Councils and drainage contractors must look inside sewers that nobody can enter, to find cracks, roots and displaced joints before they dig. They need a tethered, wheeled pipe inspection crawler with a forward-looking camera and its own light. One person carries it to the manhole, sets it up for the pipe there and lowers it in. The view must stay level and on the pipe's centreline in every pipe size.

If the crawler fails, it is hauled out by its tether with the power off, at any speed, and its motors must survive that.

The console and reel exist. Their tether is 6.3 mm thick, with an aramid braid, two supply cores (5.2 ohm in all at 100 m), a data pair and a video pair. A worn tether must come off on site without the sealed electronics being opened and without being twisted.

The pipes are wet and gritty, and sometimes flooded. About 150 crawlers are needed a year.

| Need | Target or limit |
|---|---|
| Pipe bore | 200 to 400 mm |
| Speed | at least 15 m/min |
| Reach | 100 m of level pipe, where the tether drags with about 27 N |
| Supply | 48 V at the console, 60 W continuous at the crawler |
| Distance reading | steps of 20 mm or finer |
| Debris cleared between the wheels | 25 mm |
| Length, camera at any height | at most 900 mm |
| Mass | at most 9 kg |
| Sealing | IP68, 5 m of water |
| Haul on the tether | 3000 N, up to 30 degrees off the axis |
| Lift on the carrying handle | 140 N |

**Design reasoning**

**What a 200 mm pipe leaves**

The smallest pipe sets the cross-section. I choose 120 mm tyres, 144 mm over their outer faces, with a crown that falls away by 6.5 mm toward the outside. The outermost corner of the tread then lies hypot(72, 53.5) = 90 mm from the middle of the axle line, inside the pipe's 100 mm. A 160 mm tyre of the same section would reach 103 mm. Larger wheels would climb joints better, but they don't fit.

The body goes between the wheels: 300 x 66 x 60 mm, with its belly 35 mm above the floor. Its walls are 10 mm thick, to hold seal grooves and blind threads, so the room inside is 46 mm wide.

**Two motors in a 46 mm room**

Grip limits the pull. At an estimated 7 kg and a friction of 0.42 on wet pipe, the tyres hold 7 x 9.81 x 0.42 = 29 N. The motors should be able to slip the tyres even on a dry pipe, at about 69 N.

Steering needs a separate drive on each side. Two 26 mm motors side by side take 52 mm, which is too wide. A gearmotor laid across the body is 76 mm long, also too wide. Four in line would take 304 mm of a 278 mm room. So two gearmotors lie tail to tail on the centreline, and each drives one axle through 2:1 bevels. A roller chain along each wall takes the drive to the other axle on that side. Motor and chains use 26 + 2 x 7.9 = 41.8 mm of the width.

Each motor gives 24 mN m. Through the 83:1 gearhead and the bevels that is 0.024 x 83 x 0.7 x 2 x 0.95 = 2.6 N m a side, or 43 N at the tread and 87 N for both sides. At the current limit it is 3.8 N m; the gearhead then gives 2.0 N m of its rated 3, and the chain pulls 310 N at most. At 8000 rpm the wheels turn at 48 rpm; I hold them to 47, which is 17.7 m/min.

A pinion overhung on the gearhead would load that shaft sideways. Instead a separate pinion shaft passes the axle's inner end and runs in a 625 bearing right behind the pinion. Shims behind that bearing and behind the axle gear set the mesh.

The motor tails are 5.6 mm apart, too close for encoders. Ring magnets on the two chain-driven axles do that job: 24 counts a turn, or 377 / 24 = 15.7 mm each.

**Hauling out a dead crawler**

A clutch would need room that I don't have. When power fails, a relay lays each motor on a 10 ohm resistor. At 3200 rotor rpm a motor makes 8.4 V, which drives 0.63 A through 13.2 ohm and brakes with 16 mN m. Through 166:1 that is 44 N a side, 88 N in all, more than the 69 N that the tyres hold under the crawler's own weight at a friction of 1. So they slide by about 40 % of the rotors' rated speed. A slanting haul can add grip and let the rotors run faster; that case must still be worked out.

**Keeping the water out**

The frame is open above and below, with a lid on each side. A tub with one lid would block the belly, and I need that opening to lift in the motors and close the chains. Each lid squeezes a 2 mm O-ring into a 1.5 mm deep groove, inside its twelve screws. The body is filled to 0.5 bar, which balances 5 m of water, and a sensor watches that charge.

Each wheel has a cartridge that goes in from the side: a stainless 420 stub axle in two 6901 bearings, with two pressure seals back to back, one against water and one against the air inside. A skirt on the wheel flange makes a greased labyrinth in front of them.

The bearings are close together, 13.7 mm between centres, and the wheel overhangs them. With the load at the middle of the crown, the outer bearing carries 1.7 times the wheel load and reaches its static rating of about 1.46 kN at 850 N. A load square to the axle at the tread's outer edge brings it there at about 460 N. The crawler's own weight puts some 17 N on a wheel, but a hard haul against a snag can dent the bearings. At 30 degrees it puts 1500 N across the tail, so larger or wider-set bearings must be drawn before release.

**A level camera at any height**

In a 200 mm pipe the lens must stand 76 mm above the crawler's floor plane, and in a 400 mm pipe 191 mm. The height is set once per job, so a motor and another sealed shaft aren't worth having. A single arm would tilt the camera as it rises. I use a parallelogram of 146 mm links, which carries the lens from 42 to 210 mm. Links of 100 mm would stop at about 165 mm.

A diagonal brace on each side clamps into a slot in the upper link with an M5 screw and locks the shape. Disc springs press the pivots with about 330 N, so the camera stays up while the clamps are slack: eight faces x 0.1 x 330 N x 6 mm = 1.6 N m, against about 1.3 N m for a 0.6 kg camera with links, braces and pins. Below a friction of 0.08 it sinks, so the wet washers' friction has to be measured. The camera has no tilt of its own.

The head is a separate sealed room, with twelve LEDs round the lens. Whether their 0.7 W shows cracks in a 400 mm pipe is to be tested.

**A tail that takes the pull**

A gland straight into the body would mean opening the body to change the tether. So the braid is wedged on a cone in a plug body, which slides straight into a rear housing. A dowel keeps it from turning, and the rear cap turns round it as a union nut.

A 3000 N haul at 30 degrees puts 1500 N across the tether's exit, 104 mm behind the cap. In the 16 mm stem with its 7 mm bore that gives 156 N m / 384 mm3 = 406 MPa, so the stem is 420 tempered to a yield of about 750 MPa. At the body wall the lever is 234 mm: 351 N m over 20.5 mm, plus 2.6 kN of direct pull, loads the housing's single M10 screw with 20 kN. A button-head screw in A2-70 would have almost no margin: its thread yields at about 26 kN, and the head is rated about a fifth lower. So the screw is a full-headed one in stainless A4-80, which yields at 58 mm2 x 600 MPa = 35 kN.

The stem also presses on the edge of the cap's mouth with about 205 MPa. That is roughly the yield of 304, so the cap is of 420 tempered like the stem, though that rusts sooner.

**Making 150 a year**

At this number, tooling for castings wouldn't pay, and the seats would still need machining. Frame, lids, blocks and nose are milled from 6061, round pieces are turned, and links are laser-cut from stainless 304. Only the tyres need a mould; 600 a year are moulded directly on their hubs. Motors, bevels, chains, bearings, seals, glands, connectors and the camera module are bought.

**Cables and assembly**

A jumper runs from the rear housing to a gland in the top lid, and a 4 mm cable from the front gland to the camera, with a loop that pays out as the lift drops. Inside, both have spare length, so that the lid can be lifted and unplugged.

Nose and rear housing go on the empty frame first. The two driven axles follow, then the motors from below, the other axles and the chains. Acetal shoes tension the chains from above. The bottom lid, control board and top lid close the body; then come camera, lift and wheels. Wheels, axle seals and tether can be changed later with the lids closed.

**Check against the brief**

- Pipe bore: met; the lens reaches 42 to 210 mm, and 76 to 191 mm is needed.
- Speed: met; 17.7 m/min on the crown, and 15.8 m/min in a 200 mm pipe, where the tread's outer edge carries.
- Reach: missed in a flooded pipe if the tether still drags with 27 N there, since the body alone displaces 1.19 l and leaves at most 0.42 x (69 - 12) = 24 N of grip. Water bears part of the tether too, so its drag there must be measured. Out of water the reach is to be tested: grip is 29 N against 27 N of drag. Below a friction of about 0.39, in slime or on a climb, the last metres are missed. Ballast would help, at the cost of carrying it. None is in the model yet; it or grippier tyres must close the gap within 9 kg.
- Supply: met at rated load; 1.3 A at 41 V is 53 W. Short peaks reach 78 W, and a motor held at its current limit is stopped after 10 s.
- Distance reading: met, 15.7 mm at most, though a slipping wheel counts falsely, and the counts per metre change with the pipe size, since the tread touches at another radius.
- Debris: met with the lens at 76 mm or higher; the rear drum is then lowest and clears 31 mm. At the lift's lower stop the camera head clears only 11 mm.
- Length: met, 782 mm with the links level.
- Mass: met by estimate, 7 kg and possibly nearer 8; to be weighed.
- IP68: to be tested.
- Haul: to be tested once larger or wider-set wheel bearings are drawn, also for the unpowered motors. By calculation the stem holds, the housing's screw carries 20 kN of its 35 kN, and the cap's mouth sees 205 MPa of about 750 MPa. The body's 11 mm rear wall, which that screw bends, isn't worked out yet and must be before the test. A tail that parts at 3000 N can throw the tether back at the crew, so the haul test comes before release.
- Handle: met; the hinge lies between three M3 screws and two, and 140 N puts about 34 N on each of the two, which carry the most. Even in soft A2-50 a countersunk M3 bears 5 mm2 x 210 MPa x 0.8 = 840 N.
- Tether change: met; the cap turns round the plug, and the socket is sealed when unmated.

Stainless screws in aluminium rely on isolating paste alone, so corrosion there needs watching at service.

design.py (build123d, millimetres) builds the pieces and their assembly, and ends with product, the parts list, where each made piece names the folder of its shop programs. Its other words: bodies: what moves as one, the first standing still; joins: how the copies of a body hold; joints: a tree, each at 0 in the pose drawn; holds_by: the pair that keeps a setting, or hand, or load; stops: copies that meet at the end of a range; loops: pins that close a linkage; couples: gears, screws, belts and cables; rolls: how it runs on the floor; cables: drawn only; order: each copy with the way it comes from, and how far; show: about six seconds of the product at work; along: threaded on before the wire is fixed; in_place: wound, tied or threaded where it sits; yearly: how many are made in a year; spec: the ratings, loads, sizes and flows of such a product; drives: what moves each axis; tools: tool points with their payload. Part 1 of 3:

FILE: design.py
"""Tethered pipe inspection crawler: four driven wheels, a sealed body and a camera on a hand-set parallel lift. It drives toward -y."""
from functools import cache
from math import acos, asin, atan2, cos, degrees, hypot, pi, radians, sin, sqrt, tan

from build123d import *


# ---------------------------------------------------------------- standard parts
PITCH = {2: 0.4, 3: 0.5, 4: 0.7, 5: 0.8, 6: 1, 8: 1.25, 10: 1.5}
CLEAR = {2: 2.4, 3: 3.4, 4: 4.5, 5: 5.5, 10: 10.5}
SINK = {3: 6.8, 4: 9.1}  # countersinks for ISO 10642
CORD, CORD_GROOVE_W, CORD_GROOVE_H = 1.5, 2, 1.15  # O-rings of 1.5 cord, squeezed 23 %
EDGE = 0.5  # lead-in chamfer
DOWEL_D, DOWEL_PLAY, DOWEL_SPARE = 3, 0.1, 1  # ISO 2338, pressed into one piece and free in the other

# ---------------------------------------------------------------- body
AXLE_Z, AXLE_DROP = 60, 5  # the axles lie below the middle of the body
BODY_Z = AXLE_Z + AXLE_DROP
BODY_L, BODY_W, BODY_H, LID_T = 300, 66, 60, 6
FRAME_H = BODY_H - 2 * LID_T
ROOM_L, ROOM_W, ROOM_R = 278, 46, 7
SEAL_CORD, SEAL_GROOVE_W, SEAL_GROOVE_H, SEAL_OFFSET = 2, 2.7, 1.5, 2.25  # lid O-rings
LID_SCREW_X, LID_SCREW_PITCH, END_SCREW_X, END_SCREW_Y = 29, 86, 19, 145
LID_SCREWS = [(s * LID_SCREW_X, k * LID_SCREW_PITCH) for s in (-1, 1) for k in (-1.5 * s, -0.5 * s, 0.5 * s, 1.5 * s)] + [(s * e * END_SCREW_X, e * END_SCREW_Y) for e in (1, -1) for s in (1, -1)]
LID_TAP, LID_DRILL = 7.5, 9.5
PAD_H, PAD_L, PAD_PLAY = 3, 21, 0.15  # pads that pilot the lids in the frame
BOSS_TAP, BOSS_DRILL = 6.5, 7.4  # blind, so that the lids stay tight
FRONT_GLAND_Y, REAR_GLAND_Y = -134, 129
VALVE_Y, VALVE_THREAD, VALVE_FLATS, VALVE_H = 131, 10, 13, 8  # M10 x 1 check valve, through which the body is filled to 0.5 bar
TEST_PORT, TEST_SEAT_D, TEST_SEAT_H = 5, 10.5, 2.8  # the valve's plug lies flush with the belly
VALVE_L = LID_T + PAD_H - TEST_SEAT_H
DECK_Z, FLOOR_Z = BODY_Z + BODY_H / 2, BODY_Z - FRAME_H / 2
END_DROP, END_SEAL_D = 3, 34  # the joints of nose and rear housing lie below the middle
END_PILOT_D, END_PILOT_L, END_TAP, END_DRILL = 10, 3, 10.5, 12.5  # of the nose
END_SCREWS, ACCESS_D = [(-11, -7), (11, -7), (11, 7), (-11, 7)], 6  # the nose's screws are driven through holes in the rear wall, which the rear housing then covers
TAIL_SCREW, END_DOWEL_AT, END_DOWEL_L, END_DOWEL_OUT = 10, 12, 8, 3.5  # one screw, driven through its bore, holds the rear housing
NOSE_DOWELS, TAIL_DOWELS = [(0, END_DOWEL_AT)], [(0, END_DOWEL_AT), (0, -END_DOWEL_AT)]

# ---------------------------------------------------------------- drive
CHAIN_PITCH, CHAIN_ROLLER, CHAIN_INNER_W, CHAIN_PLATE_T, CHAIN_PLATE_H = 6.35, 3.3, 3.18, 0.8, 5.8  # ISO 606 04C
CHAIN_PIN_D, CHAIN_PIN_L = 2.31, 7.9
STRIP_W, STRIP_L, STRIP_T = 8, 160, 3  # wear strips under the lower strands
SPROCKET_TEETH, CHAIN_SPAN, CHAIN_X = 12, 32, 18
CHAIN_SLACK, CHAIN_DIP = 1.2, 4  # slack to close the chain below the open frame; the shoes take it up over this many pitches
WHEELBASE = CHAIN_SPAN * CHAIN_PITCH - CHAIN_SLACK / 2
FRONT_Y = -107
REAR_Y = FRONT_Y + WHEELBASE
SPROCKET_R = CHAIN_PITCH / 2 / sin(pi / SPROCKET_TEETH)
SPROCKET_PHASE, DIP_ANGLE = degrees(asin(CHAIN_SLACK / 4 / SPROCKET_R)), acos(1 - CHAIN_SLACK / 2 / CHAIN_DIP / CHAIN_PITCH)
SPROCKET_D, SPROCKET_T, SPROCKET_SEAT, SPROCKET_FLANK = 27.4, 2.8, 1.7, 30
SPROCKET_X = CHAIN_X - SPROCKET_T / 2
SHOE_AT, SHOE_W, SHOE_L, SHOE_H, SHOE_R, SHOE_HOLE, SHOE_HOLE_H, SHOE_SCREW_L = 27, 9.6, 16, 6, 12, 3.9, 3.5, 16  # 8 mm of travel take up 1.2 % of wear
SHOE_Z = AXLE_Z + SPROCKET_R * cos(radians(SPROCKET_PHASE)) - CHAIN_DIP * CHAIN_PITCH * sin(DIP_ANGLE) + CHAIN_PLATE_H / 2
GEAR_MODULE, PINION_TEETH, GEAR_TEETH, GEAR_SHIFT, GEAR_FACE, GEAR_BACKLASH = 1, 18, 36, 0.3, 6.5, 0.12  # straight bevels, 2:1
GEAR_NOSE, GEAR_RIM, GEAR_BACK, GEAR_HUB_D, GEAR_DISH_D = 7.2, 11.3, 13, 16, 17  # from the cones' apex, like the pinion's and its shaft's
PINION_NOSE, PINION_RIM, PINION_BACK, PINION_BOSS_D, PINION_BORE, PINION_FLATS = 12.6, 19, 19.5, 8, 6, 5.2
MESH_SHIM_BORE, MESH_SHIM_D, MESH_SHIM_T, MESH_SHIM_RANGE = 10.1, 15.9, 0.5, 0.3  # one behind the gear and one behind the pinion's bearing, each chosen from 0.2 to 0.8, set contact and backlash
GEAR_END = SPROCKET_X - MESH_SHIM_T
MOTOR_D, GEARBOX_L, MOTOR_L, BRUSH_CAP_L, MOTOR_BOSS_D, MOTOR_BOSS_L = 26, 34, 42, 6, 8, 1  # the motors lie tail to tail, so their encoders sit on the chain-driven axles
GROMMET_D, GROMMET_H, GROMMET_AT = 4, 1.5, GEARBOX_L + MOTOR_L - BRUSH_CAP_L / 2  # the two leads leave the brush cap upward
MOTOR_FACE = 22.5  # from the driven axle
MOTOR_PILOT_D, MOTOR_PCD, MOTOR_TAP, MOTOR_SHAFT_D, MOTOR_SHAFT_L = 12, 20.5, 6, 6, 15
DRIVE_PIN_D, DRIVE_PIN_L, DRIVE_PIN_AT = 2, 10, 6.5  # across the gearhead's shaft, from the motor's face
COLLAR_D, COLLAR_FROM, COLLAR_BORE_L, FORK_W = 9.5, -18.5, 13, 2.05  # the pinion shaft sits on the gearhead's shaft and forks over that pin
FORK_L = DRIVE_PIN_AT + DRIVE_PIN_D / 2 + MESH_SHIM_RANGE + 0.2 - MOTOR_FACE - COLLAR_FROM
PINION_BEARING = (5, 8.5, 16, 5)  # 625-2RS: bore, over the inner ring, outside, width
PINION_JOURNAL, PINION_SHAFT_END = PINION_BEARING[0] + 0.008, PINION_BACK + PINION_BEARING[3]  # 5 m5, ground
PINION_SHAFT_OUTSIDE = [(COLLAR_D, COLLAR_FROM, 0.3), (COLLAR_D, PINION_NOSE, 0.3), (PINION_BORE - 0.03, PINION_NOSE), (PINION_BORE - 0.03, PINION_RIM, 0.2), (PINION_JOURNAL, PINION_RIM), (PINION_JOURNAL, PINION_SHAFT_END, 0.3)]
BRACKET_W, BRACKET_L, BRACKET_T, BRACKET_UP, BRACKET_DOWN = 25, 12.5, 3.5, 17.5, 13
BRACKET_FOOT_W, BRACKET_FOOT_T, BRACKET_SCREW_AT, BRACKET_SCREW_XS = 16, 6, 8, (-9, 0)  # the foot keeps clear of the axle gear
BLOCK_T, BLOCK_HOLE, BLOCK_TAP, BLOCK_DRILL, BLOCK_DOWEL_X, BLOCK_DOWEL_L, BLOCK_DOWEL_IN = 8, 12, 5.5, 6.5, 9, 12, 4.5
BLOCK_BORE, BLOCK_SEAT = PINION_BEARING[2] - 0.01, PINION_BEARING[3] + MESH_SHIM_T  # 16 M7, so that the pinion can't run into mesh
BAR_FROM, BAR_TO, INNER_BAR, OUTER_BAR = 16.5, 21, (10, 32), (-29, -18.5)  # cross bars of the frame: above the axles, and from a driven axle toward its motor
SEAT_SLIDE, SEAT_R = 3, 4  # bracket and block slide along their seats to a shoulder, which brings the pinion into mesh
BOARD_SCREW_X, RELIEF_W, RELIEF_H = 18, 28, 0.5  # the board lies on the inner bars' ends only, clear of the brackets' screws
DRIVES = [(1, FRONT_Y, 1), (-1, REAR_Y, -1)]  # side, driven axle, and the way from it to its motor
BRACKET_AT, BLOCK_AT = MOTOR_FACE - BRACKET_SCREW_AT, -PINION_BACK - BLOCK_T / 2
BRACKET_SCREWS = [(side * x, y + way * at, z) for side, y, way in DRIVES for at, z in ((BRACKET_AT, -RELIEF_H), (BLOCK_AT, 0)) for x in BRACKET_SCREW_XS]
BLOCK_DOWELS = [(side * BLOCK_DOWEL_X, y + way * BLOCK_AT) for side, y, way in DRIVES]
BOARD_SCREWS = [(s * BOARD_SCREW_X, y + way * BRACKET_AT) for _, y, way in DRIVES for s in (-1, 1)]
SHOES = [(s * CHAIN_X, y + way * SHOE_AT) for _, y, way in DRIVES for s in (-1, 1)]

# ---------------------------------------------------------------- axle cartridge
AXLE_BEARING = (12, 15.8, 24, 6)  # 6901-2RS
BEARING_BORE, _, BEARING_D, BEARING_W = AXLE_BEARING
LIP_SEAL_BORE, LIP_SEAL_D, LIP_SEAL_W = 15, 24, 5  # two shaft seals back to back, with grease between: one keeps the water out, the other the air in
INNER_BEARING_X, OUTER_BEARING_X = 25.8, 39.5
CLIP_T, CLIP_GROOVE_D, CLIP_GROOVE_W = 1.2, 25.2, 1.3  # DIN 472, 24 x 1.2
END_SHIM_BORE, END_SHIM_D, END_SHIM_T = 17.1, 23.9, 0.2  # DIN 988, chosen from 0.1 to 0.6 in steps of 0.05: it takes up the play of circlip and bearings
CARRIER_BORE, CARRIER_SPIGOT_L, CARRIER_FLANGE_D, CARRIER_FLANGE_T, CARRIER_L, CARRIER_PCD, CARRIER_RIB_D, CARRIER_RIB_T = 30, 10, 47, 4, 24, 39, 21, 1
CARRIER_FLATS, CARRIER_SEAL_D, CARRIER_SEAL_AT, CARRIER_TAP, CARRIER_DRILL = 37, 27, -5, 7, 8
WALL_X = BODY_W / 2
SEAT_END = OUTER_BEARING_X + BEARING_W - WALL_X
LIP_SEAL_FROM = SEAT_END + CARRIER_RIB_T  # the seals go in and come out from outside, and the water presses them on to the rib
CLIP_AT = INNER_BEARING_X - END_SHIM_T - CLIP_T - WALL_X  # the flank of its groove that the circlip bears on
CARRIER_OUTSIDE = [(CARRIER_BORE - 0.04, -CARRIER_SPIGOT_L, 1), (CARRIER_BORE - 0.04, 0), (CARRIER_FLANGE_D, 0, 0.3), (CARRIER_FLANGE_D, CARRIER_FLANGE_T, EDGE),
                   (CARRIER_BORE, CARRIER_FLANGE_T, -1), (CARRIER_BORE, CARRIER_L, EDGE)]
CARRIER_INSIDE = [(BEARING_D, -CARRIER_SPIGOT_L, 0.3), (BEARING_D, SEAT_END), (CARRIER_RIB_D, SEAT_END), (CARRIER_RIB_D, LIP_SEAL_FROM), (LIP_SEAL_D, LIP_SEAL_FROM), (LIP_SEAL_D, CARRIER_L, EDGE)]
AXLE_INNER_D, AXLE_HEX, AXLE_LEAD_D = 10, 10, 13
STACK_X, END_WASHER_T = 10, 3  # where the end washer bears on gear or sleeve
AXLE_LAND_END, AXLE_HEX_X, AXLE_END = 55.8, 58, 64.2  # a cone leads the seals' lips from the hexagon on to the hardened land
AXLE_START, AXLE_STEP = STACK_X + 0.5, INNER_BEARING_X + 0.5  # step and inner end stand back, so that the end screw clamps the rings and not the axle
AXLE_JOURNAL, AXLE_SHOULDER = BEARING_BORE + 0.01, OUTER_BEARING_X + BEARING_W  # 12 m5, ground
AXLE_OUTSIDE = [(AXLE_INNER_D - 0.03, AXLE_START, 0.3), (AXLE_INNER_D - 0.03, AXLE_STEP, -0.5), (AXLE_JOURNAL, AXLE_STEP, 0.3), (AXLE_JOURNAL, AXLE_SHOULDER),
                (LIP_SEAL_BORE, AXLE_SHOULDER), (LIP_SEAL_BORE, AXLE_LAND_END), (AXLE_LEAD_D, AXLE_HEX_X), (AXLE_LEAD_D, AXLE_END, 1.5)]
AXLE_HOLES = {4: (10, 12), 5: (10.5, 12.5)}  # thread and drill depth in the inner and the outer end
KEY_W, KEY_L, KEY_SUNK, KEYWAY_TO = 3, 14, 1.8, 6.4  # DIN 6885 AB, 3 x 3 x 14; its square end is flush with the axle's
SPROCKET_L = INNER_BEARING_X - SPROCKET_X
SLEEVE_D, SLEEVE_L = 15.5, SPROCKET_X - STACK_X
MAGNET_BORE, MAGNET_D, MAGNET_T, MAGNET_SEAT_L = 15, 28, 3, 3.2  # encoder ring of 12 poles; two Hall channels under the control board give 24 counts a turn
MAGNET_X = STACK_X + MAGNET_SEAT_L - MAGNET_T
SLEEVE_OUTSIDE = [(MAGNET_BORE - 0.05, 0, 0.3), (MAGNET_BORE - 0.05, MAGNET_SEAT_L), (GEAR_HUB_D, MAGNET_SEAT_L), (GEAR_HUB_D, SLEEVE_L, 0.3)]
BEARING_GAP, BEARING_SPACER_BORE = OUTER_BEARING_X - INNER_BEARING_X - BEARING_W, BEARING_BORE + 0.1
SPROCKET_OUTSIDE = [(SPROCKET_D - 5, 0), (SPROCKET_D, 0.6), (SPROCKET_D, SPROCKET_T - 0.6), (SPROCKET_D - 5, SPROCKET_T), (SLEEVE_D, SPROCKET_T), (SLEEVE_D, SPROCKET_L, 0.3)]

# ---------------------------------------------------------------- wheels
TYRE_D, TYRE_W, TYRE_X, RIBS, RIB_W, RIB_H = 120, 26, 46, 25, 6, 4
CROWN_FROM, CROWN_TO, SHOULDER_DROP, CREASE_ANGLE = 2.5, 10, 6.5, 12  # between the ribs, crown and shoulder meet in a crease
HUB_W, HUB_D, HUB_RECESS_D, HUB_RECESS_H = 24, 80, 51, 5
HUB_SUNK = (TYRE_W - HUB_W) / 2
HUB_X = TYRE_X + HUB_SUNK
HUB_RIM_D, HUB_RIM_FROM, HUB_RIM_TO, HUB_WEB, HUB_WELL_D = 90, 6, 15, 4, 56  # the rim keys the rubber
HUB_PILOT_D, WHEEL_SCREWS, WHEEL_PCD, ADD_ON_HOLES, ADD_ON_PCD, ADD_ON_TAP, ADD_ON_DRILL = 24, 5, 39, 6, 68, 8, 10.5
HUB_FLOOR = HUB_W - HUB_RECESS_H
HUB_SEAT = HUB_FLOOR - HUB_WEB
HUB_OUTSIDE = [(HUB_D, 0), (HUB_D, HUB_RIM_FROM, -1), (HUB_RIM_D, HUB_RIM_FROM, 1), (HUB_RIM_D, HUB_RIM_TO, 1), (HUB_D, HUB_RIM_TO, -1), (HUB_D, HUB_W)]
HUB_INSIDE = [(HUB_WELL_D, 0, 1), (HUB_WELL_D, HUB_SEAT), (HUB_PILOT_D, HUB_SEAT, EDGE), (HUB_PILOT_D, HUB_FLOOR), (HUB_RECESS_D, HUB_FLOOR), (HUB_RECESS_D, HUB_W, EDGE)]
FLANGE_D, FLANGE_PILOT_L = 54, 2.5  # it enters the hub's well but not its recess, so a wheel goes on one way only
FLANGE_SKIRT_D, FLANGE_SKIRT_L = CARRIER_BORE + 1, 6  # a greased labyrinth over the carrier keeps grit from the seals
FLANGE_X = AXLE_HEX_X - FLANGE_SKIRT_L
FLANGE_FACE = HUB_X + HUB_SEAT - FLANGE_X
FLANGE_L = FLANGE_FACE + FLANGE_PILOT_L
FLANGE_OUTSIDE = [(FLANGE_D, 0, EDGE), (FLANGE_D, FLANGE_FACE, EDGE), (HUB_PILOT_D - 0.05, FLANGE_FACE), (HUB_PILOT_D - 0.05, FLANGE_L, EDGE)]
FLANGE_INSIDE = [(FLANGE_SKIRT_D, 0, EDGE), (FLANGE_SKIRT_D, FLANGE_SKIRT_L), (0, FLANGE_SKIRT_L), (0, FLANGE_L)]
CENTRE_WASHER_BORE, CENTRE_WASHER_D, CENTRE_WASHER_T = 5.3, 15, 2  # DIN 7349, heavy: it bridges the flange's hexagon, which is wider than the screw's head
AXLES = [(side, y, *(turn + way * side * SPROCKET_PHASE for turn in turns)) for side, y, way, turns in  # side, place, and how axle, flange and wheel are turned
         ((1, FRONT_Y, -1, (0, 120, 264)), (1, REAR_Y, 1, (30, 90, 18)), (-1, FRONT_Y, -1, (30, 90, 18)), (-1, REAR_Y, 1, (0, 120, 264)))]

# ---------------------------------------------------------------- nose and lift
NOSE_L, NOSE_W, NOSE_FLANGE_T, NOSE_BLEND, NOSE_SEAT_D = 47, 52, 3.5, 5, 16.6
PIVOT_D, PIVOT_STEP, PIVOT_A_OUT, PIVOT_A_UP = 8, 29, 12, 17
LINK_L, LINK_W, LINK_T, LINK_X, LIFT_ANGLE = 146, 16, 3, 28, 64
LINK_HOLE, BUSH_BORE, SPACER_BORE = 10, 8.08, 8.2  # polymer bushes in the links
SLOT_FROM, SLOT_TO, SLOT_W, BRACE_L, BRACE_HOLE = 30, 111, 5.6, 100, 5.3
SHIM_T, SPACER_D = 0.5, 14
DISC_T, DISC_FREE, DISC_FITTED = 0.6, 1.05, 0.8  # DIN 2093 B 16 under the nuts: 330 N keep the lift up while its clamps are slack
NOSE_SPACER_L = LINK_X - SHIM_T - NOSE_W / 2
PIN_L, PIN_THREAD_L, PIN_HOLE = 85, 11.5, 8.1  # the threads end outside the bushes
PIN_OUTSIDE = [(PIVOT_D, -PIN_L / 2, 0.8), (PIVOT_D, PIN_L / 2, 0.8)]
PIVOT_GAP = PIVOT_STEP * sqrt(2)
ALONG = Vector(0, -cos(radians(LIFT_ANGLE)), sin(radians(LIFT_ANGLE)))
PIVOT_A = Vector(0, -BODY_L / 2 - PIVOT_A_OUT, BODY_Z + PIVOT_A_UP)
PIVOT_B = PIVOT_A - Vector(0, PIVOT_STEP, PIVOT_STEP)
PIVOT_C, PIVOT_D_AT = PIVOT_B + ALONG * LINK_L, PIVOT_A + ALONG * LINK_L
PIVOTS = (PIVOT_A, PIVOT_B, PIVOT_C, PIVOT_D_AT)
CLAMP_AT = LINK_L + PIVOT_GAP * cos(radians(LIFT_ANGLE + 45)) - sqrt(BRACE_L**2 - (PIVOT_GAP * sin(radians(LIFT_ANGLE + 45))) ** 2)
CLAMP = PIVOT_A + ALONG * CLAMP_AT


def lift_for(reach):
    """The lift's angle, from where it stands, when the clamp screws are this far from pivot D."""
    return 135 - degrees(acos((reach**2 + PIVOT_GAP**2 - BRACE_L**2) / (2 * reach * PIVOT_GAP))) - LIFT_ANGLE


LIFT_UP = lift_for(LINK_L - SLOT_FROM + (SLOT_W - 5) / 2)  # the clamp screws reach the ends of their slots
BRACE_CLEAR = (LINK_W + SPACER_D) / 2
LIFT_DOWN = lift_for(hypot(BRACE_L - sqrt(PIVOT_GAP**2 - BRACE_CLEAR**2), BRACE_CLEAR))  # the braces meet the spacers at D

# ---------------------------------------------------------------- camera
CAMERA_D, BARREL_L, BEZEL_L, BEZEL_EDGE = 62, 82, 14, 3
CAMERA_FLAT_X, CAMERA_FLAT_Z, CAMERA_FLAT_L, CAMERA_FLAT_R, CAMERA_PIN_AT = 24, 28, 48, 5, 6
CAMERA_SPACER_L = LINK_X - SHIM_T - CAMERA_FLAT_X
CAMERA_PINS = [(PIVOT_STEP / 2, CAMERA_PIN_AT), (-PIVOT_STEP / 2, CAMERA_PIN_AT + PIVOT_STEP)]
CAMERA_AT = PIVOT_D_AT + Vector(0, CAMERA_PIN_AT, -PIVOT_STEP / 2)
MOUTH_D, MOUTH_BORE, SPIGOT_SEAL_D = 58, 50, 55  # the bezel's spigot, with an O-ring stretched over its groove
BEZEL_SPIGOT_L, BEZEL_SEAL_AT, BEZEL_DOWEL_D, BEZEL_DOWEL_L, BEZEL_DOWEL_OUT, BEZEL_DOWEL_AT = 9, -3.5, 2, 8, 3.5, (0, -27)  # the bezel is pushed on straight, so that the lamp's cores aren't twisted
BARREL_SHOULDER = BARREL_L - BEZEL_SPIGOT_L - 0.5
TIE_L, TIE_PCD, TIE_ANGLE, TIE_TAP, TIE_DRILL = 90, 45.4, 75, 7.2, 8.4  # two M4 screws from the barrel's back draw it home
TIE_SEAL_D, TIE_SEAL_T, TIE_SEAT_D = 7, 1, 7.5  # bonded seals under their heads
CAMERA_PORT_UP, CAMERA_PACK, CAMERA_PACK_X = 4.5, (5, 20, 14), 19.5  # the head's own test port and desiccant
BARREL_FLOOR, WIRE_BORE, WIRE_BORE_FROM, CAMERA_GLAND_DOWN, CAMERA_GLAND_TAP, CAMERA_GLAND_DRILL = 53.5, 18, 13, 8, 9, 24
CABLE_WAY, PLUG_ROOM_FROM = 14, 42  # the bore narrows beside the lower pivot hole, which is wet
BARREL_OUTSIDE = [(CAMERA_D, 0, EDGE), (CAMERA_D, BARREL_L, 0.3)]
BARREL_INSIDE = [(0, WIRE_BORE_FROM), (CABLE_WAY, WIRE_BORE_FROM), (CABLE_WAY, PLUG_ROOM_FROM), (WIRE_BORE, PLUG_ROOM_FROM), (WIRE_BORE, BARREL_FLOOR, EDGE), (MOUTH_BORE, BARREL_FLOOR),
                 (MOUTH_BORE, BARREL_SHOULDER), (MOUTH_D, BARREL_SHOULDER), (MOUTH_D, BARREL_L, EDGE)]
LEDS, LED_PCD, LED_POCKET_D, LED_POCKET_H, LENS_BORE = 12, 38, 7, 4, 15
LED_BORE, LED_COLLAR_D, LED_COLLAR_H, LED_LEAD_PITCH = 5.1, 6, 3, 2.54
BEZEL_BACK, WINDOW_D, WINDOW_T, WINDOW_SEAT, WINDOW_SEAL_D = 2, 22, 3, 10, 16
RETAINER_THREAD, RETAINER_L, RETAINER_BORE, RETAINER_PIN_PCD, RETAINER_PIN_D, RETAINER_PIN_H = 24, 5, 16, 19.5, 1.5, 2  # M24 x 1
WINDOW_BACK = WINDOW_SEAT - WINDOW_T
BEZEL_OUTSIDE = [(MOUTH_D - 0.06, -BEZEL_SPIGOT_L, 0.3), (MOUTH_D - 0.06, 0), (CAMERA_D, 0, 0.3), (CAMERA_D, BEZEL_L, BEZEL_EDGE)]
BEZEL_INSIDE = [(MOUTH_BORE, -BEZEL_SPIGOT_L), (MOUTH_BORE, BEZEL_BACK), (RETAINER_THREAD, BEZEL_BACK), (RETAINER_THREAD, WINDOW_BACK + 1), (WINDOW_D + 0.2, WINDOW_BACK + 1), (WINDOW_D + 0.2, WINDOW_SEAT),
                (WINDOW_SEAL_D + 2 * CORD + 0.2, WINDOW_SEAT), (WINDOW_SEAL_D + 2 * CORD + 0.2, WINDOW_SEAT + CORD_GROOVE_H), (LENS_BORE, WINDOW_SEAT + CORD_GROOVE_H), (LENS_BORE, BEZEL_L, EDGE)]
RETAINER_OUTSIDE = [(RETAINER_THREAD, 0, 0.6), (RETAINER_THREAD, RETAINER_L - 1, 0.6), (WINDOW_D - 0.5, RETAINER_L - 1), (WINDOW_D - 0.5, RETAINER_L)]
MODULE_W, MODULE_HOLES, MODULE_POST_L, MODULE_LENS_L = 32, 28, 6, 27  # 32 mm board camera with an M12 lens
M2_TAP, M2_DRILL = 5.2, 6.2

# ---------------------------------------------------------------- rear housing and tether
NECK_D, NECK_L, DRUM_L = 42, 52, 38
TAIL_L = NECK_L + DRUM_L
TAIL_OUTSIDE = [(NECK_D, 0, EDGE), (NECK_D, NECK_L, -1), (CAMERA_D, NECK_L, 1), (CAMERA_D, TAIL_L, 0.3)]
TAIL_BORE_FROM, TAIL_FLOOR, TAIL_ROOM_D, TAIL_SEAT, TAIL_SEAT_D = 8, 48, 35, 60, 47  # the socket lies on the floor, the plug body on the seat
MOUTH_THREAD, MOUTH_PITCH, MOUTH_L, MOUTH_THREAD_END, MOUTH_END = 52, 2, 5.5, 19, 22  # M52 x 2 for the stainless rear cap, which is the plug's union nut
TAIL_MOUTH_D, CAP_SEAL_D = 54, 51  # the cap's seal bore, in a rim thick enough for the stem's side load, and its O-ring
PANEL_W, PANEL_T, PANEL_PCD, PANEL_BACK_D, PANEL_BACK_L, PANEL_SHELL_D, PANEL_NOSE_D, PANEL_KEY = 26, 2.5, 28, 19, 8, 16, 12, 2  # 8-pole panel plug and socket of the tether
PANEL_GAP = TAIL_SEAT - TAIL_FLOOR - 2 * PANEL_T
PANEL_FRONT = PANEL_T + PANEL_GAP - 0.5
PILOT_END = TAIL_FLOOR - PANEL_BACK_L - 1  # the socket's back is piloted in a 19 H7 bore, turned in one chucking with the plug body's
FLOAT_THREAD, FLOAT_THREAD_L, FLOAT_D, FLOAT_L, FLOAT_HEAD_D, FLOAT_HEAD_H = 2, 4, 3, 3, 5, 2  # the plug floats 0.2 each way on four shoulder screws, and the socket's mouth centres it
TAIL_INSIDE = [(CLEAR[TAIL_SCREW], 0), (CLEAR[TAIL_SCREW], TAIL_BORE_FROM), (WIRE_BORE, TAIL_BORE_FROM), (WIRE_BORE, PILOT_END), (PANEL_BACK_D, PILOT_END), (PANEL_BACK_D, TAIL_FLOOR, EDGE),
               (TAIL_ROOM_D, TAIL_FLOOR), (TAIL_ROOM_D, TAIL_SEAT, 0.3), (TAIL_SEAT_D, TAIL_SEAT), (TAIL_SEAT_D, TAIL_L - MOUTH_END, EDGE), (MOUTH_THREAD, TAIL_L - MOUTH_END),
               (MOUTH_THREAD, TAIL_L - MOUTH_L), (TAIL_MOUTH_D, TAIL_L - MOUTH_L), (TAIL_MOUTH_D, TAIL_L, EDGE)]
OUTLET_AT, OUTLET_LEAN, OUTLET_SEAT, OUTLET_FLAT_L = 21, 50, 18.5, 34  # the gland stands on a flat across the neck, where a spanner has room
PLUG_DOWEL_L, PLUG_DOWEL_OUT, PLUG_DOWEL_AT = 12, 8, (0, -20.5)  # it enters before the contacts, and keeps the cap's torque from them
SPIGOT_L, SPIGOT_LAND, SPIGOT_RELIEF, SPIGOT_RELIEF_D, CAP_SEAL_AT = 20, 5, 3, 49, -2.5
CAP_L, CAP_BAND, CAP_TIP_D, CAP_FLATS, CAP_FLATS_FROM = 40, 2, 22, 36, 14
CAP_OUTSIDE = [(MOUTH_THREAD, -SPIGOT_L, 1.3), (MOUTH_THREAD, -SPIGOT_LAND), (TAIL_MOUTH_D - 0.06, -SPIGOT_LAND, 0.3), (TAIL_MOUTH_D - 0.06, 0), (CAMERA_D, 0, 0.3), (CAMERA_D, CAP_BAND), (CAP_TIP_D, CAP_L)]
ANCHOR_D, ANCHOR_TIP_D, ANCHOR_L, ANCHOR_COLLAR, ANCHOR_DRAW, ANCHOR_AT, TETHER_BORE = 22, 13, 18, 5, 2, 19, 7
ANCHOR_OUTSIDE = [(ANCHOR_D - 0.1, -ANCHOR_COLLAR, 0.3), (ANCHOR_D - 0.1, 0), (ANCHOR_TIP_D - 0.1, ANCHOR_L)]
STEM_THREAD, STEM_THREAD_L = 12, 10  # M12 x 1
STEM_D, STEM_SUNK, STEM_SEAL_D, STEM_SEAL_AT = 16, 20, 13.5, 10  # the quenched and tempered shank is sunk in the cap, which takes its side load
STEM_SHANK = STEM_D - 0.04  # 16 e7, ground
PLUG_BARREL_D, PLUG_BARREL_L, PLUG_NECK_D = 28, 42, 20  # the plug body carries plug, anchor cone and stem, and stands still while the cap turns
PLUG_FLANGE_T, PLUG_BODY_L = TAIL_L - SPIGOT_L - TAIL_SEAT - 0.05, TAIL_L + CAP_L - STEM_SUNK - TAIL_SEAT
SOCKET_END = ANCHOR_AT + ANCHOR_L + ANCHOR_DRAW  # the socket runs on past the cone, so that a pull draws the cone tight
PLUG_BODY_OUTSIDE = [(TAIL_SEAT_D - 0.1, 0, EDGE), (TAIL_SEAT_D - 0.1, PLUG_FLANGE_T, 0.3), (PLUG_BARREL_D, PLUG_FLANGE_T, -0.4), (PLUG_BARREL_D, PLUG_BARREL_L, EDGE), (PLUG_NECK_D, PLUG_BARREL_L, -0.4), (PLUG_NECK_D, PLUG_BODY_L, EDGE)]
PLUG_BODY_INSIDE = [(ANCHOR_D, 0, 0.3), (ANCHOR_D, ANCHOR_AT), (ANCHOR_TIP_D - ANCHOR_DRAW * (ANCHOR_D - ANCHOR_TIP_D) / ANCHOR_L, SOCKET_END), (STEM_THREAD, PLUG_BODY_L)]
CAP_BORE, CAP_BORE_END, CAP_STEP, CAP_FLOOR = 42, 7, TAIL_SEAT + PLUG_BARREL_L - TAIL_L + 0.5, CAP_L - STEM_SUNK + 0.5
CAP_INSIDE = [(CAP_BORE, -SPIGOT_L, EDGE), (CAP_BORE, CAP_BORE_END), (PLUG_BARREL_D + 1, CAP_STEP), (PLUG_NECK_D + 0.5, CAP_STEP), (PLUG_NECK_D + 0.5, CAP_FLOOR), (STEM_D, CAP_FLOOR, 0.8), (STEM_D, CAP_L, 0.8)]
STEM_HEX, STEM_SLEEVE_D, STEM_BAND_D, STEM_STEP, STEM_BAND_FROM, STEM_HEX_FROM, STEM_L = 22, 19, 25, 44, 62, 71, 98
STEM_RELIEF_D, STEM_RELIEF_L, STEM_TAP, STEM_DRILL = 10.6, 2, 11, 36
STEM_OUTSIDE = [(STEM_THREAD, -STEM_THREAD_L, 0.7), (STEM_THREAD, 0), (STEM_SHANK, 0, 0.3), (STEM_SHANK, STEM_STEP, -1), (STEM_SLEEVE_D, STEM_STEP, 0.3), (STEM_SLEEVE_D, STEM_BAND_FROM),
                (STEM_BAND_D, STEM_BAND_FROM, 1), (STEM_BAND_D, STEM_L, 1.7)]
TAIL_Y, TAIL_Z = BODY_L / 2, BODY_Z - END_DROP
TETHER_D, CAMERA_CABLE_D = 6.3, 4

# thread, pitch, thread length, across flats, height, bore
GLANDS = {"Rear gland": (16, 1.5, 8, 18, 18, TETHER_D + 0.2), "Small gland": (8, 1.25, 6, 11, 18, CAMERA_CABLE_D + 0.2), "Tether gland": (16, 1.5, 8, 20, 26, TETHER_D + 0.2),
          "Outlet gland": (12, 1.5, 6, 14, 17, TETHER_D + 0.2)}

# ---------------------------------------------------------------- the camera cable's coupling
ELBOW_LEG, ELBOW_L, ELBOW_D, ELBOW_R, COUPLING_D, COUPLING_L = 5, 27, 5.5, 3, 12.5, 8
ELBOW_AT, ELBOW_IN, ELBOW_OUT = Vector(-3, -121, 143), Vector(-1, 2, 4), Vector(4, 0, 1)
ELBOW = Plane(ELBOW_AT, x_dir=ELBOW_OUT, z_dir=ELBOW_OUT.cross(ELBOW_IN))

# ---------------------------------------------------------------- handle
HANDLE_X, HANDLE_Y, HANDLE_H = 7, 3, 6
PLATE_L, PLATE_W, PLATE_T, PLATE_R = 106, 37, 1.5, 5
BAIL_D, BAIL_L, BAIL_W, BAIL_R, KNUCKLE_R = 5, 44, 83, 5, 4.5
SLEEVE_SEAM_AT, SLEEVE_SEAM_W, SLEEVE_SEAM_H = 25, 1, 0.8  # seams between the knuckle's middle and its two ends
REST_W, REST_H = 9, 6.5
REST_X = HANDLE_X - (PLATE_W - REST_W) / 2
REST_SCREWS = [(0, -31.5), (0, 31.5)]
PLATE_SCREWS = [(13, -42), (13, 0), (13, 42)]
HANDLE_HOLES = [(HANDLE_X + x, HANDLE_Y + y) for x, y in PLATE_SCREWS] + [(REST_X + x, HANDLE_Y + y) for x, y in REST_SCREWS]
REST_OUT, REST_UP = PLATE_W / 2 - REST_W, PLATE_T + REST_H - HANDLE_H
BAIL_ANGLE = degrees(atan2(REST_UP, REST_OUT) + asin(BAIL_D / 2 / hypot(REST_UP, REST_OUT)))  # the bail lies on the bar's edge

# ---------------------------------------------------------------- boards
PCB_T = 1.6
CONTROL_L, CONTROL_W, CONTROL_WINDOW = 236, 44, (12, 18)  # it covers the gears, and keeps the leads out of them
CONTROL_NOTCH = 6  # the chains are tensioned with the board in place
CONTROL_Y, CONTROL_Z = (FRONT_Y + REAR_Y) / 2, AXLE_Z + BAR_TO
CONTROL_HOLES, CONTROL_NOTCHES = ([(x, y - CONTROL_Y) for x, y in points] for points in (BOARD_SCREWS, SHOES))
LAMP_D, LAMP_BORE, LAMP_SCREW_PCD, LAMP_SCREW_ANGLE, LAMP_NOTCH = 49, 25, 43, 105, 5.5
# pins, pitch, length along the plug's way, thickness
CONNECTORS = {"Motor": (2, 2, 7.6, 5.5), "Camera": (5, 2, 7.6, 5.5), "Tether": (8, 2, 7.6, 5.5), "Lamp": (2, 1, 4.3, 2.9), "Module": (3, 2, 7.6, 5.5)}
PLUG_GRIP = 0.04
# mouth of each socket on its board, and the way it faces
CONTROL_SOCKETS = {"J1": ("Tether", (0, 112), 1), "J2": ("Motor", (3, -26), 1), "J3": ("Motor", (3, 26), -1), "J4": ("Camera", (8, -100), 1)}
LAMP_SOCKET_R, LAMP_SOCKET_ANGLE = 19.5, 75


# ================================================================ sketches
def circle_of(pcd, count, start=0):
    return [(pcd / 2 * cos(radians(start + 360 * k / count)), pcd / 2 * sin(radians(start + 360 * k / count))) for k in range(count)]


def flipped(points):
    """As seen from below."""
    return [(x, -y) for x, y in points]


def section(outside, inside=None):
    """Half section of a turned piece about z. A corner is (diameter, z); a third number is its chamfer or, if negative, its radius."""
    inside = inside or [(0, outside[0][1]), (0, outside[-1][1])]
    corners = outside + inside[::-1]
    with BuildSketch(Plane.XZ, mode=Mode.PRIVATE) as half:
        with BuildLine():
            Polyline([(c[0] / 2, c[1]) for c in corners], close=True)
        make_face()
        for d, z, size in (c for c in corners if len(c) == 3):
            corner = half.vertices().sort_by_distance((d / 2, z, 0))[0]
            chamfer(corner, size) if size > 0 else fillet(corner, -size)
    return half.sketch


def band(d0, d1, z0, z1):
    """Half section of a ring or groove."""
    return section([(d1, z0), (d1, z1)], [(d0, z0), (d0, z1)])


def seal_groove(bore, at):
    """Groove for an O-ring that seals against this bore."""
    return band(bore - 2 * CORD_GROOVE_H, bore + 1, at - CORD_GROOVE_W / 2, at + CORD_GROOVE_W / 2)


@cache
def tapped_hole(size, thread, drill, pitch=None):
    """A blind tapped hole down from z = 0, with its drill's point."""
    core = size - (pitch or PITCH[size])
    with BuildPart(mode=Mode.PRIVATE) as hole:
        revolve(section([(0.01, -drill - core / 2 * tan(radians(20))), (core, -drill), (core, -thread), (size, -thread), (size, 0)]), Axis.Z)
    return hole.part


def tap(plane, points, size, thread, drill):
    hole = tapped_hole(size, thread, drill)
    add([plane * Pos(x, y) * hole for x, y in points], mode=Mode.SUBTRACT)


def dowel_holes(plane, points, d, depth):
    with Locations(plane):
        with Locations(points):
            Hole(d / 2, depth)


def seal_path(offset=SEAL_OFFSET):
    return ROOM_W + 2 * offset, ROOM_L + 2 * offset, ROOM_R + offset


def frame_windows():
    """The four openings between the cross bars, as (from, to) along y; the foremost bar is one with the end wall."""
    ends = sorted(y + way * at for _, y, way in DRIVES for at in INNER_BAR + OUTER_BAR)[1:] + [ROOM_L / 2]
    return list(zip(ends[::2], ends[1::2]))


def drive_seats():
    """Centre and size of the seat that a motor bracket and its bearing block share, under two cross bars."""
    far = -PINION_BACK - BLOCK_T
    return [((-side * SEAT_SLIDE / 2, y + way * (MOTOR_FACE + far) / 2), (BRACKET_W + SEAT_SLIDE, MOTOR_FACE - far + 2 * SEAT_R, SEAT_R)) for side, y, way in DRIVES]


def lid_pad(end):
    """Centre and size of a lid's pilot pad."""
    return (0, end * (ROOM_L / 2 - PAD_PLAY - PAD_L / 2)), (ROOM_W - 2 * PAD_PLAY, PAD_L, ROOM_R)


# ================================================================ body
def make_body_frame():
    with BuildPart() as frame:
        Box(BODY_W, BODY_L, FRAME_H)
        for level, way in ((BAR_TO, 1), (BAR_FROM, -1)):
            with BuildSketch(Plane.XY.offset(level - AXLE_DROP)):
                RectangleRounded(ROOM_W, ROOM_L, ROOM_R)
            extrude(amount=way * FRAME_H, mode=Mode.SUBTRACT)
        with BuildSketch():
            for y0, y1 in frame_windows():
                with Locations((0, (y0 + y1) / 2)):
                    RectangleRounded(ROOM_W, y1 - y0, ROOM_R)
        extrude(amount=FRAME_H, mode=Mode.SUBTRACT)
        with BuildSketch(Plane.XY.offset(BRACKET_UP - AXLE_DROP)):
            for centre, size in drive_seats():
                with Locations(centre):
                    RectangleRounded(*size)
        extrude(amount=BAR_FROM - BRACKET_UP, mode=Mode.SUBTRACT)
        with BuildSketch(Plane.XY.offset(BAR_TO - AXLE_DROP)):
            with Locations((0, CONTROL_Y)):
                Rectangle(RELIEF_W, WHEELBASE)
        extrude(amount=-RELIEF_H, mode=Mode.SUBTRACT)
        with Locations(Plane.XY.offset(BAR_TO - AXLE_DROP)):
            with Locations(BRACKET_SCREWS):
                CounterSinkHole(CLEAR[3] / 2, SINK[3] / 2, BAR_TO - BAR_FROM, 90)
            for points, d in ((BOARD_SCREWS, 3), (SHOES, 4), (BLOCK_DOWELS, DOWEL_D)):
                with Locations(points):
                    Hole(d / 2, BAR_TO - BAR_FROM)
        for up in (1, -1):
            face = Plane((0, 0, up * FRAME_H / 2), (1, 0, 0), (0, 0, up))
            with BuildSketch(face):
                RectangleRounded(*seal_path(SEAL_OFFSET + SEAL_GROOVE_W / 2))
                RectangleRounded(*seal_path(SEAL_OFFSET - SEAL_GROOVE_W / 2), mode=Mode.SUBTRACT)
            extrude(amount=-SEAL_GROOVE_H, mode=Mode.SUBTRACT)
            tap(face, LID_SCREWS, 3, LID_TAP, LID_DRILL)
        for side, y, *_ in AXLES:
            wall = Plane((side * WALL_X, y, -AXLE_DROP), (0, 1, 0), (side, 0, 0))
            with Locations(wall):
                CounterSinkHole(CARRIER_BORE / 2, CARRIER_BORE / 2 + 0.8, (BODY_W - ROOM_W) / 2, 90)
            tap(wall, circle_of(CARRIER_PCD, 4, 45), 3, CARRIER_TAP, CARRIER_DRILL)
        front, rear = (Plane((0, end * BODY_L / 2, -END_DROP), (1, 0, 0), (0, end, 0)) for end in (-1, 1))
        through = (BODY_L - ROOM_L) / 2 + 1
        for wall, d, centre, dowels in ((front, CLEAR[5], (END_PILOT_D / 2, END_PILOT_L + 1.5), NOSE_DOWELS), (rear, ACCESS_D, (TAIL_SCREW / 2, through), TAIL_DOWELS)):
            with Locations(wall):
                with Locations(END_SCREWS):
                    Hole(d / 2, through)
                Hole(*centre)
            dowel_holes(wall, dowels, DOWEL_D + DOWEL_PLAY, END_DOWEL_OUT + DOWEL_SPARE)
    return frame.part


def make_top_lid():
    with BuildPart() as lid:
        with BuildSketch():
            Rectangle(BODY_W, BODY_L)
        extrude(amount=LID_T)
        with BuildSketch():  # pilot pads, and bosses for the handle's blind holes
            for centre, size in map(lid_pad, (-1, 1)):
                with Locations(centre):
                    RectangleRounded(*size)
            with Locations([(x, y) for x, y in HANDLE_HOLES]):
                Circle(handle_boss_d() / 2)
        extrude(amount=-PAD_H)
        top = Plane.XY.offset(LID_T)
        with Locations(top):
            with Locations(LID_SCREWS):
                CounterSinkHole(CLEAR[3] / 2, SINK[3] / 2, LID_T, 90)
            for name, y in (("Small gland", FRONT_GLAND_Y), ("Rear gland", REAR_GLAND_Y)):
                with Locations((0, y)):
                    Hole(GLANDS[name][0] / 2)
        tap(top, HANDLE_HOLES, 3, BOSS_TAP, BOSS_DRILL)
    return lid.part


def handle_boss_d():
    return ROOM_W - 2 * PAD_PLAY - 2 * max(x for x, _ in HANDLE_HOLES)


def make_bottom_lid():
    with BuildPart() as lid:
        with BuildSketch():
            Rectangle(BODY_W, BODY_L)
        extrude(amount=-LID_T)
        with BuildSketch():
            for centre, size in map(lid_pad, (-1, 1)):
                with Locations(centre):
                    RectangleRounded(*size)
        extrude(amount=PAD_H)
        with Locations(Plane((0, 0, -LID_T), (1, 0, 0), (0, 0, -1))):
            with Locations(LID_SCREWS):
                CounterSinkHole(CLEAR[3] / 2, SINK[3] / 2, LID_T, 90)
            with Locations((0, -VALVE_Y)):
                CounterBoreHole(VALVE_THREAD / 2, TEST_SEAT_D / 2, TEST_SEAT_H)
    return lid.part


def make_fill_valve():
    """z = 0 is the face under its hexagon. Its sprung poppet and its O-ring aren't drawn"""
    with BuildPart() as valve:
        with BuildSketch():
            RegularPolygon(VALVE_FLATS / 2, 6, major_radius=False)
        extrude(amount=VALVE_H)
        revolve(section([(VALVE_THREAD, -VALVE_L, 0.3), (VALVE_THREAD, 0)]), Axis.Z)
        with Locations(Plane((0, 0, -VALVE_L), z_dir=(0, 0, -1))):
            CounterBoreHole(1, TEST_PORT / 2, VALVE_L + 2)
    return valve.part

def make_handle_bar():
    with BuildPart() as bar:
        with BuildSketch():
            Rectangle(REST_W, PLATE_L)
        extrude(amount=REST_H)
        with Locations([(x, y, REST_H) for x, y in REST_SCREWS]):
            CounterSinkHole(CLEAR[3] / 2, SINK[3] / 2, REST_H, 90)
    return bar.part


def make_handle_plate():
    with BuildPart() as plate:
        with BuildSketch():
            RectangleRounded(PLATE_W, PLATE_L, PLATE_R)
            with Locations(PLATE_SCREWS + [(REST_X - HANDLE_X, y) for _, y in REST_SCREWS]):
                Circle(CLEAR[3] / 2, mode=Mode.SUBTRACT)
        extrude(amount=PLATE_T)
        with BuildSketch(Plane.XZ):  # knuckle
            with Locations((0, HANDLE_H)):
                Circle(KNUCKLE_R)
            Rectangle(2 * KNUCKLE_R, HANDLE_H, align=(Align.CENTER, Align.MIN))
        extrude(amount=PLATE_L / 2 - 2, both=True)
        with BuildSketch([Plane.XZ.offset(s * SLEEVE_SEAM_AT) for s in (-1, 1)]):
            with Locations((0, PLATE_T)):
                Rectangle(3 * KNUCKLE_R, 2 * HANDLE_H, align=(Align.CENTER, Align.MIN))
            with Locations((0, HANDLE_H)):
                Circle(KNUCKLE_R - SLEEVE_SEAM_H, mode=Mode.SUBTRACT)
            Rectangle(2 * (KNUCKLE_R - SLEEVE_SEAM_H), HANDLE_H, align=(Align.CENTER, Align.MIN), mode=Mode.SUBTRACT)
        extrude(amount=SLEEVE_SEAM_W / 2, both=True, mode=Mode.SUBTRACT)
        with Locations([(0, s * (BAIL_W - BAIL_R) / 2, PLATE_T) for s in (-1, 1)]):
            Box(3 * KNUCKLE_R, BAIL_D + BAIL_R + 0.6, 2 * HANDLE_H, align=(Align.CENTER, Align.CENTER, Align.MIN), mode=Mode.SUBTRACT)
        with Locations([(BAIL_D / 2, s * BAIL_W / 2, PLATE_T) for s in (-1, 1)]):  # lugs that stop the bail upright
            Box(PLATE_T, BAIL_D, HANDLE_H + BAIL_R - PLATE_T, align=(Align.MIN, Align.CENTER, Align.MIN))
        with Locations(Location((0, 0, HANDLE_H), (90, 0, 0))):
            Cylinder(BAIL_D / 2 + 0.1, BAIL_W - BAIL_R, mode=Mode.SUBTRACT)
    return plate.part


def make_handle_bail():
    with BuildPart() as bail:
        with BuildLine() as path:
            FilletPolyline((0, -BAIL_W / 2), (0, BAIL_W / 2), (-BAIL_L, BAIL_W / 2), (-BAIL_L, -BAIL_W / 2), radius=BAIL_R, close=True)
        with BuildSketch(Plane.XZ):
            Circle(BAIL_D / 2)
        sweep(path=path.wire())
    return bail.part


# ================================================================ drive
def bracket_outline():
    with BuildSketch(mode=Mode.PRIVATE) as outline:
        with Locations((0, (BRACKET_UP - BRACKET_DOWN) / 2)):
            Rectangle(BRACKET_W, BRACKET_UP + BRACKET_DOWN)
    return outline.sketch


def make_motor_bracket():
    """z = 0 is the motor's face, +z points to the axle, +x to the axle gear, +y is up"""
    with BuildPart() as bracket:
        extrude(bracket_outline(), BRACKET_T)
        with BuildSketch():
            with Locations((-BRACKET_W / 2, BRACKET_UP)):
                Rectangle(BRACKET_FOOT_W, BRACKET_FOOT_T, align=(Align.MIN, Align.MAX))
        extrude(amount=BRACKET_L)
        with Locations(Rot(180, 0, 0)):
            CounterSinkHole(MOTOR_PILOT_D / 2, MOTOR_PILOT_D / 2 + 0.3, BRACKET_T, 90)
        with Locations([(x, y, BRACKET_T) for x, y in circle_of(MOTOR_PCD, 4, 45)]):
            CounterSinkHole(CLEAR[3] / 2, SINK[3] / 2, BRACKET_T, 90)
        with Locations([Plane((x, BRACKET_UP, BRACKET_SCREW_AT), z_dir=(0, 1, 0)) for x in BRACKET_SCREW_XS]):
            Hole(1.5, BRACKET_FOOT_T)
    return bracket.part


def make_bearing_block():
    """It carries the pinion's side load and thrust; z = 0 faces the pinion"""
    top = Plane((0, BRACKET_UP, BLOCK_T / 2), (1, 0, 0), (0, 1, 0))
    with BuildPart() as block:
        extrude(bracket_outline(), BLOCK_T)
        revolve(section([(BLOCK_BORE + 0.6, 0), (BLOCK_BORE, 0.3), (BLOCK_BORE, BLOCK_SEAT), (BLOCK_HOLE, BLOCK_SEAT), (BLOCK_HOLE, BLOCK_T)]), Axis.Z, mode=Mode.SUBTRACT)
        tap(top, [(x, 0) for x in BRACKET_SCREW_XS], 3, BLOCK_TAP, BLOCK_DRILL)
        dowel_holes(top, [(BLOCK_DOWEL_X, 0)], DOWEL_D, BLOCK_DOWEL_IN + DOWEL_SPARE)
    return block.part


def make_gearmotor():
    """z = 0 is its face, +y is up."""
    with BuildPart() as motor:
        tail = -GEARBOX_L - MOTOR_L
        revolve(section([(MOTOR_BOSS_D, tail - MOTOR_BOSS_L, 0.3), (MOTOR_BOSS_D, tail), (MOTOR_D - 1, tail, EDGE), (MOTOR_D - 1, tail + BRUSH_CAP_L), (MOTOR_D - 0.2, tail + BRUSH_CAP_L),
                         (MOTOR_D - 0.2, -GEARBOX_L), (MOTOR_D, -GEARBOX_L), (MOTOR_D, 0, 0.3), (MOTOR_PILOT_D - 0.04, 0), (MOTOR_PILOT_D - 0.04, 2, 0.3)]), Axis.Z)
        with BuildSketch(Plane((0, 0, -GROMMET_AT), z_dir=(0, 1, 0))):
            Circle(GROMMET_D / 2)
        extrude(amount=MOTOR_D / 2 + GROMMET_H)
        Hole(MOTOR_SHAFT_D / 2 + 0.02, 8)
        with Locations(circle_of(MOTOR_PCD, 4, 45)):
            Hole(1.5, MOTOR_TAP)
    return motor.part


def make_motor_shaft():
    with BuildPart() as shaft:
        revolve(section([(MOTOR_SHAFT_D - 0.02, -7.9), (MOTOR_SHAFT_D - 0.02, MOTOR_SHAFT_L, 0.3)]), Axis.Z)
        with Locations(Plane((0, 0, DRIVE_PIN_AT), z_dir=(0, 1, 0))):
            Hole(DRIVE_PIN_D / 2 + 0.01)
    return shaft.part


def pinion_seat(play):
    """The two flats that carry the pinion's torque."""
    with BuildSketch(mode=Mode.PRIVATE) as seat:
        Circle((PINION_BORE - play) / 2)
        Rectangle(PINION_FLATS - play, PINION_BORE, mode=Mode.INTERSECT)
    return seat.sketch


def make_pinion_shaft():
    """It reaches from the gearhead past the axle to its own bearing; the origin lies on the axle's line"""
    with BuildPart() as shaft:
        revolve(section(PINION_SHAFT_OUTSIDE), Axis.Z)
        with Locations([(s * (PINION_FLATS - 0.03 + PINION_BORE) / 2, 0, PINION_NOSE) for s in (-1, 1)]):
            Box(PINION_BORE, PINION_BORE, PINION_RIM - PINION_NOSE, align=(Align.CENTER, Align.CENTER, Align.MIN), mode=Mode.SUBTRACT)
        with Locations(Plane((0, 0, COLLAR_FROM), (1, 0, 0), (0, 0, -1))):
            CounterSinkHole(MOTOR_SHAFT_D / 2, MOTOR_SHAFT_D / 2 + 0.3, COLLAR_BORE_L, 90)
            Box(FORK_W, COLLAR_D + 1, 2 * FORK_L, mode=Mode.SUBTRACT)
    return shaft.part


def bevel_teeth(z, teeth, mate, shift):
    """Outline of straight bevel teeth in the plane z from the cone's apex, from the involute on the back cone."""
    cone = atan2(teeth, mate)
    pitch_r = GEAR_MODULE * teeth / 2 / cos(cone)
    base_r = pitch_r * cos(radians(20))
    involute = lambda r: tan(a := acos(min(base_r / r, 1))) - a
    thick = GEAR_MODULE * (pi / 2 + 2 * shift * tan(radians(20))) - GEAR_BACKLASH / 2
    flank = []
    for h in (GEAR_MODULE * (shift + k) for k in (-1.25, -0.7, -0.2, 0.4, 1.1)):
        half = thick / 2 / pitch_r + involute(pitch_r) - involute(pitch_r + h)
        flank.append((z * (pitch_r + h) * cos(cone) / (GEAR_MODULE * mate / 2 - h * sin(cone)), half / cos(cone)))
    with BuildSketch(Plane.XY.offset(z), mode=Mode.PRIVATE) as outline:
        with BuildLine():
            for k in range(teeth):
                at = lambda r, a, k=k: (r * cos(a + 2 * pi * k / teeth), r * sin(a + 2 * pi * k / teeth))
                rise, fall = [at(r, -a) for r, a in flank], [at(r, a) for r, a in flank[::-1]]
                Spline(rise)
                Line(rise[-1], fall[0])
                Spline(fall)
                Line(fall[-1], at(flank[0][0], -flank[0][1], k + 1))
        make_face()
    return outline.sketch


def bevel_gear(teeth, mate, shift, nose, rim):
    """The toothed part of a bevel gear, from its nose to its rim; the origin is the apex of its pitch cone."""
    cone, r, z = atan2(teeth, mate), GEAR_MODULE * teeth / 2, GEAR_MODULE * mate / 2
    small = 1 - GEAR_FACE / hypot(r, z)
    tip = z - GEAR_MODULE * (1 + shift) * sin(cone)
    corner = lambda size, at: (2 * (size * r + (size * z - at) / tan(cone)), at)
    with BuildPart(mode=Mode.PRIVATE) as gear:
        loft([bevel_teeth(at, teeth, mate, shift) for at in (small * tip - 1, rim + 1)], ruled=True)
        revolve(section([corner(small, nose), corner(small, small * tip), corner(1, tip), corner(1, rim)]), Axis.Z, mode=Mode.INTERSECT)
    return gear.part


def keyway():
    with BuildSketch(mode=Mode.PRIVATE) as slot:
        Rectangle(KEYWAY_TO, KEY_W, align=(Align.MIN, Align.CENTER))
    return slot.sketch


def make_axle_gear():
    """It is dished, so that the end washer lies clear of the pinion shaft."""
    with BuildPart() as gear:
        add(bevel_gear(GEAR_TEETH, PINION_TEETH, -GEAR_SHIFT, GEAR_NOSE, GEAR_RIM))
        disc_d = GEAR_MODULE * (GEAR_TEETH - 3)
        revolve(section([(disc_d, GEAR_RIM), (disc_d, GEAR_BACK, EDGE), (GEAR_HUB_D, GEAR_BACK, -1), (GEAR_HUB_D, GEAR_END, 0.3)]), Axis.Z)
        revolve(section([(GEAR_DISH_D, 0), (GEAR_DISH_D, STACK_X), (AXLE_INNER_D, STACK_X), (AXLE_INNER_D, GEAR_END - 0.3), (AXLE_INNER_D + 0.6, GEAR_END)]), Axis.Z, mode=Mode.SUBTRACT)
        extrude(keyway(), GEAR_END, mode=Mode.SUBTRACT)
    return gear.part


def make_gear_shim():
    with BuildPart() as shim:
        revolve(band(MESH_SHIM_BORE, MESH_SHIM_D, 0, MESH_SHIM_T), Axis.Z)
        extrude(keyway(), MESH_SHIM_T, mode=Mode.SUBTRACT)
    return shim.part


def make_motor_gear():
    with BuildPart() as gear:
        add(bevel_gear(PINION_TEETH, GEAR_TEETH, GEAR_SHIFT, PINION_NOSE, PINION_RIM))
        revolve(section([(PINION_BOSS_D, PINION_RIM), (PINION_BOSS_D, PINION_BACK)]), Axis.Z)
        extrude(pinion_seat(0), PINION_BACK, mode=Mode.SUBTRACT)
    return gear.part


def sprocket_gap():
    """The gap that takes one roller: a round seat and two straight flanks."""
    a = radians(SPROCKET_FLANK)
    x, y = SPROCKET_R - SPROCKET_SEAT * sin(a), SPROCKET_SEAT * cos(a)
    out = (x + 2.6 * cos(a), y + 2.6 * sin(a))
    with BuildSketch(mode=Mode.PRIVATE) as gap:
        with BuildLine():
            ThreePointArc((x, y), (SPROCKET_R - SPROCKET_SEAT, 0), (x, -y))
            Polyline((x, -y), (out[0], -out[1]), (out[0] + 1, 0), out, (x, y))
        make_face()
    return gap.sketch


def make_sprocket():
    """For ISO 606 04C chain"""
    with BuildPart() as sprocket:
        revolve(section(SPROCKET_OUTSIDE, [(AXLE_INNER_D, 0, 0.3), (AXLE_INNER_D, SPROCKET_L, 0.3)]), Axis.Z)
        gap = sprocket_gap()
        with BuildSketch():
            with PolarLocations(0, SPROCKET_TEETH):
                add(gap)
        extrude(amount=SPROCKET_T, mode=Mode.SUBTRACT)
        extrude(keyway(), SPROCKET_L, mode=Mode.SUBTRACT)
    return sprocket.part
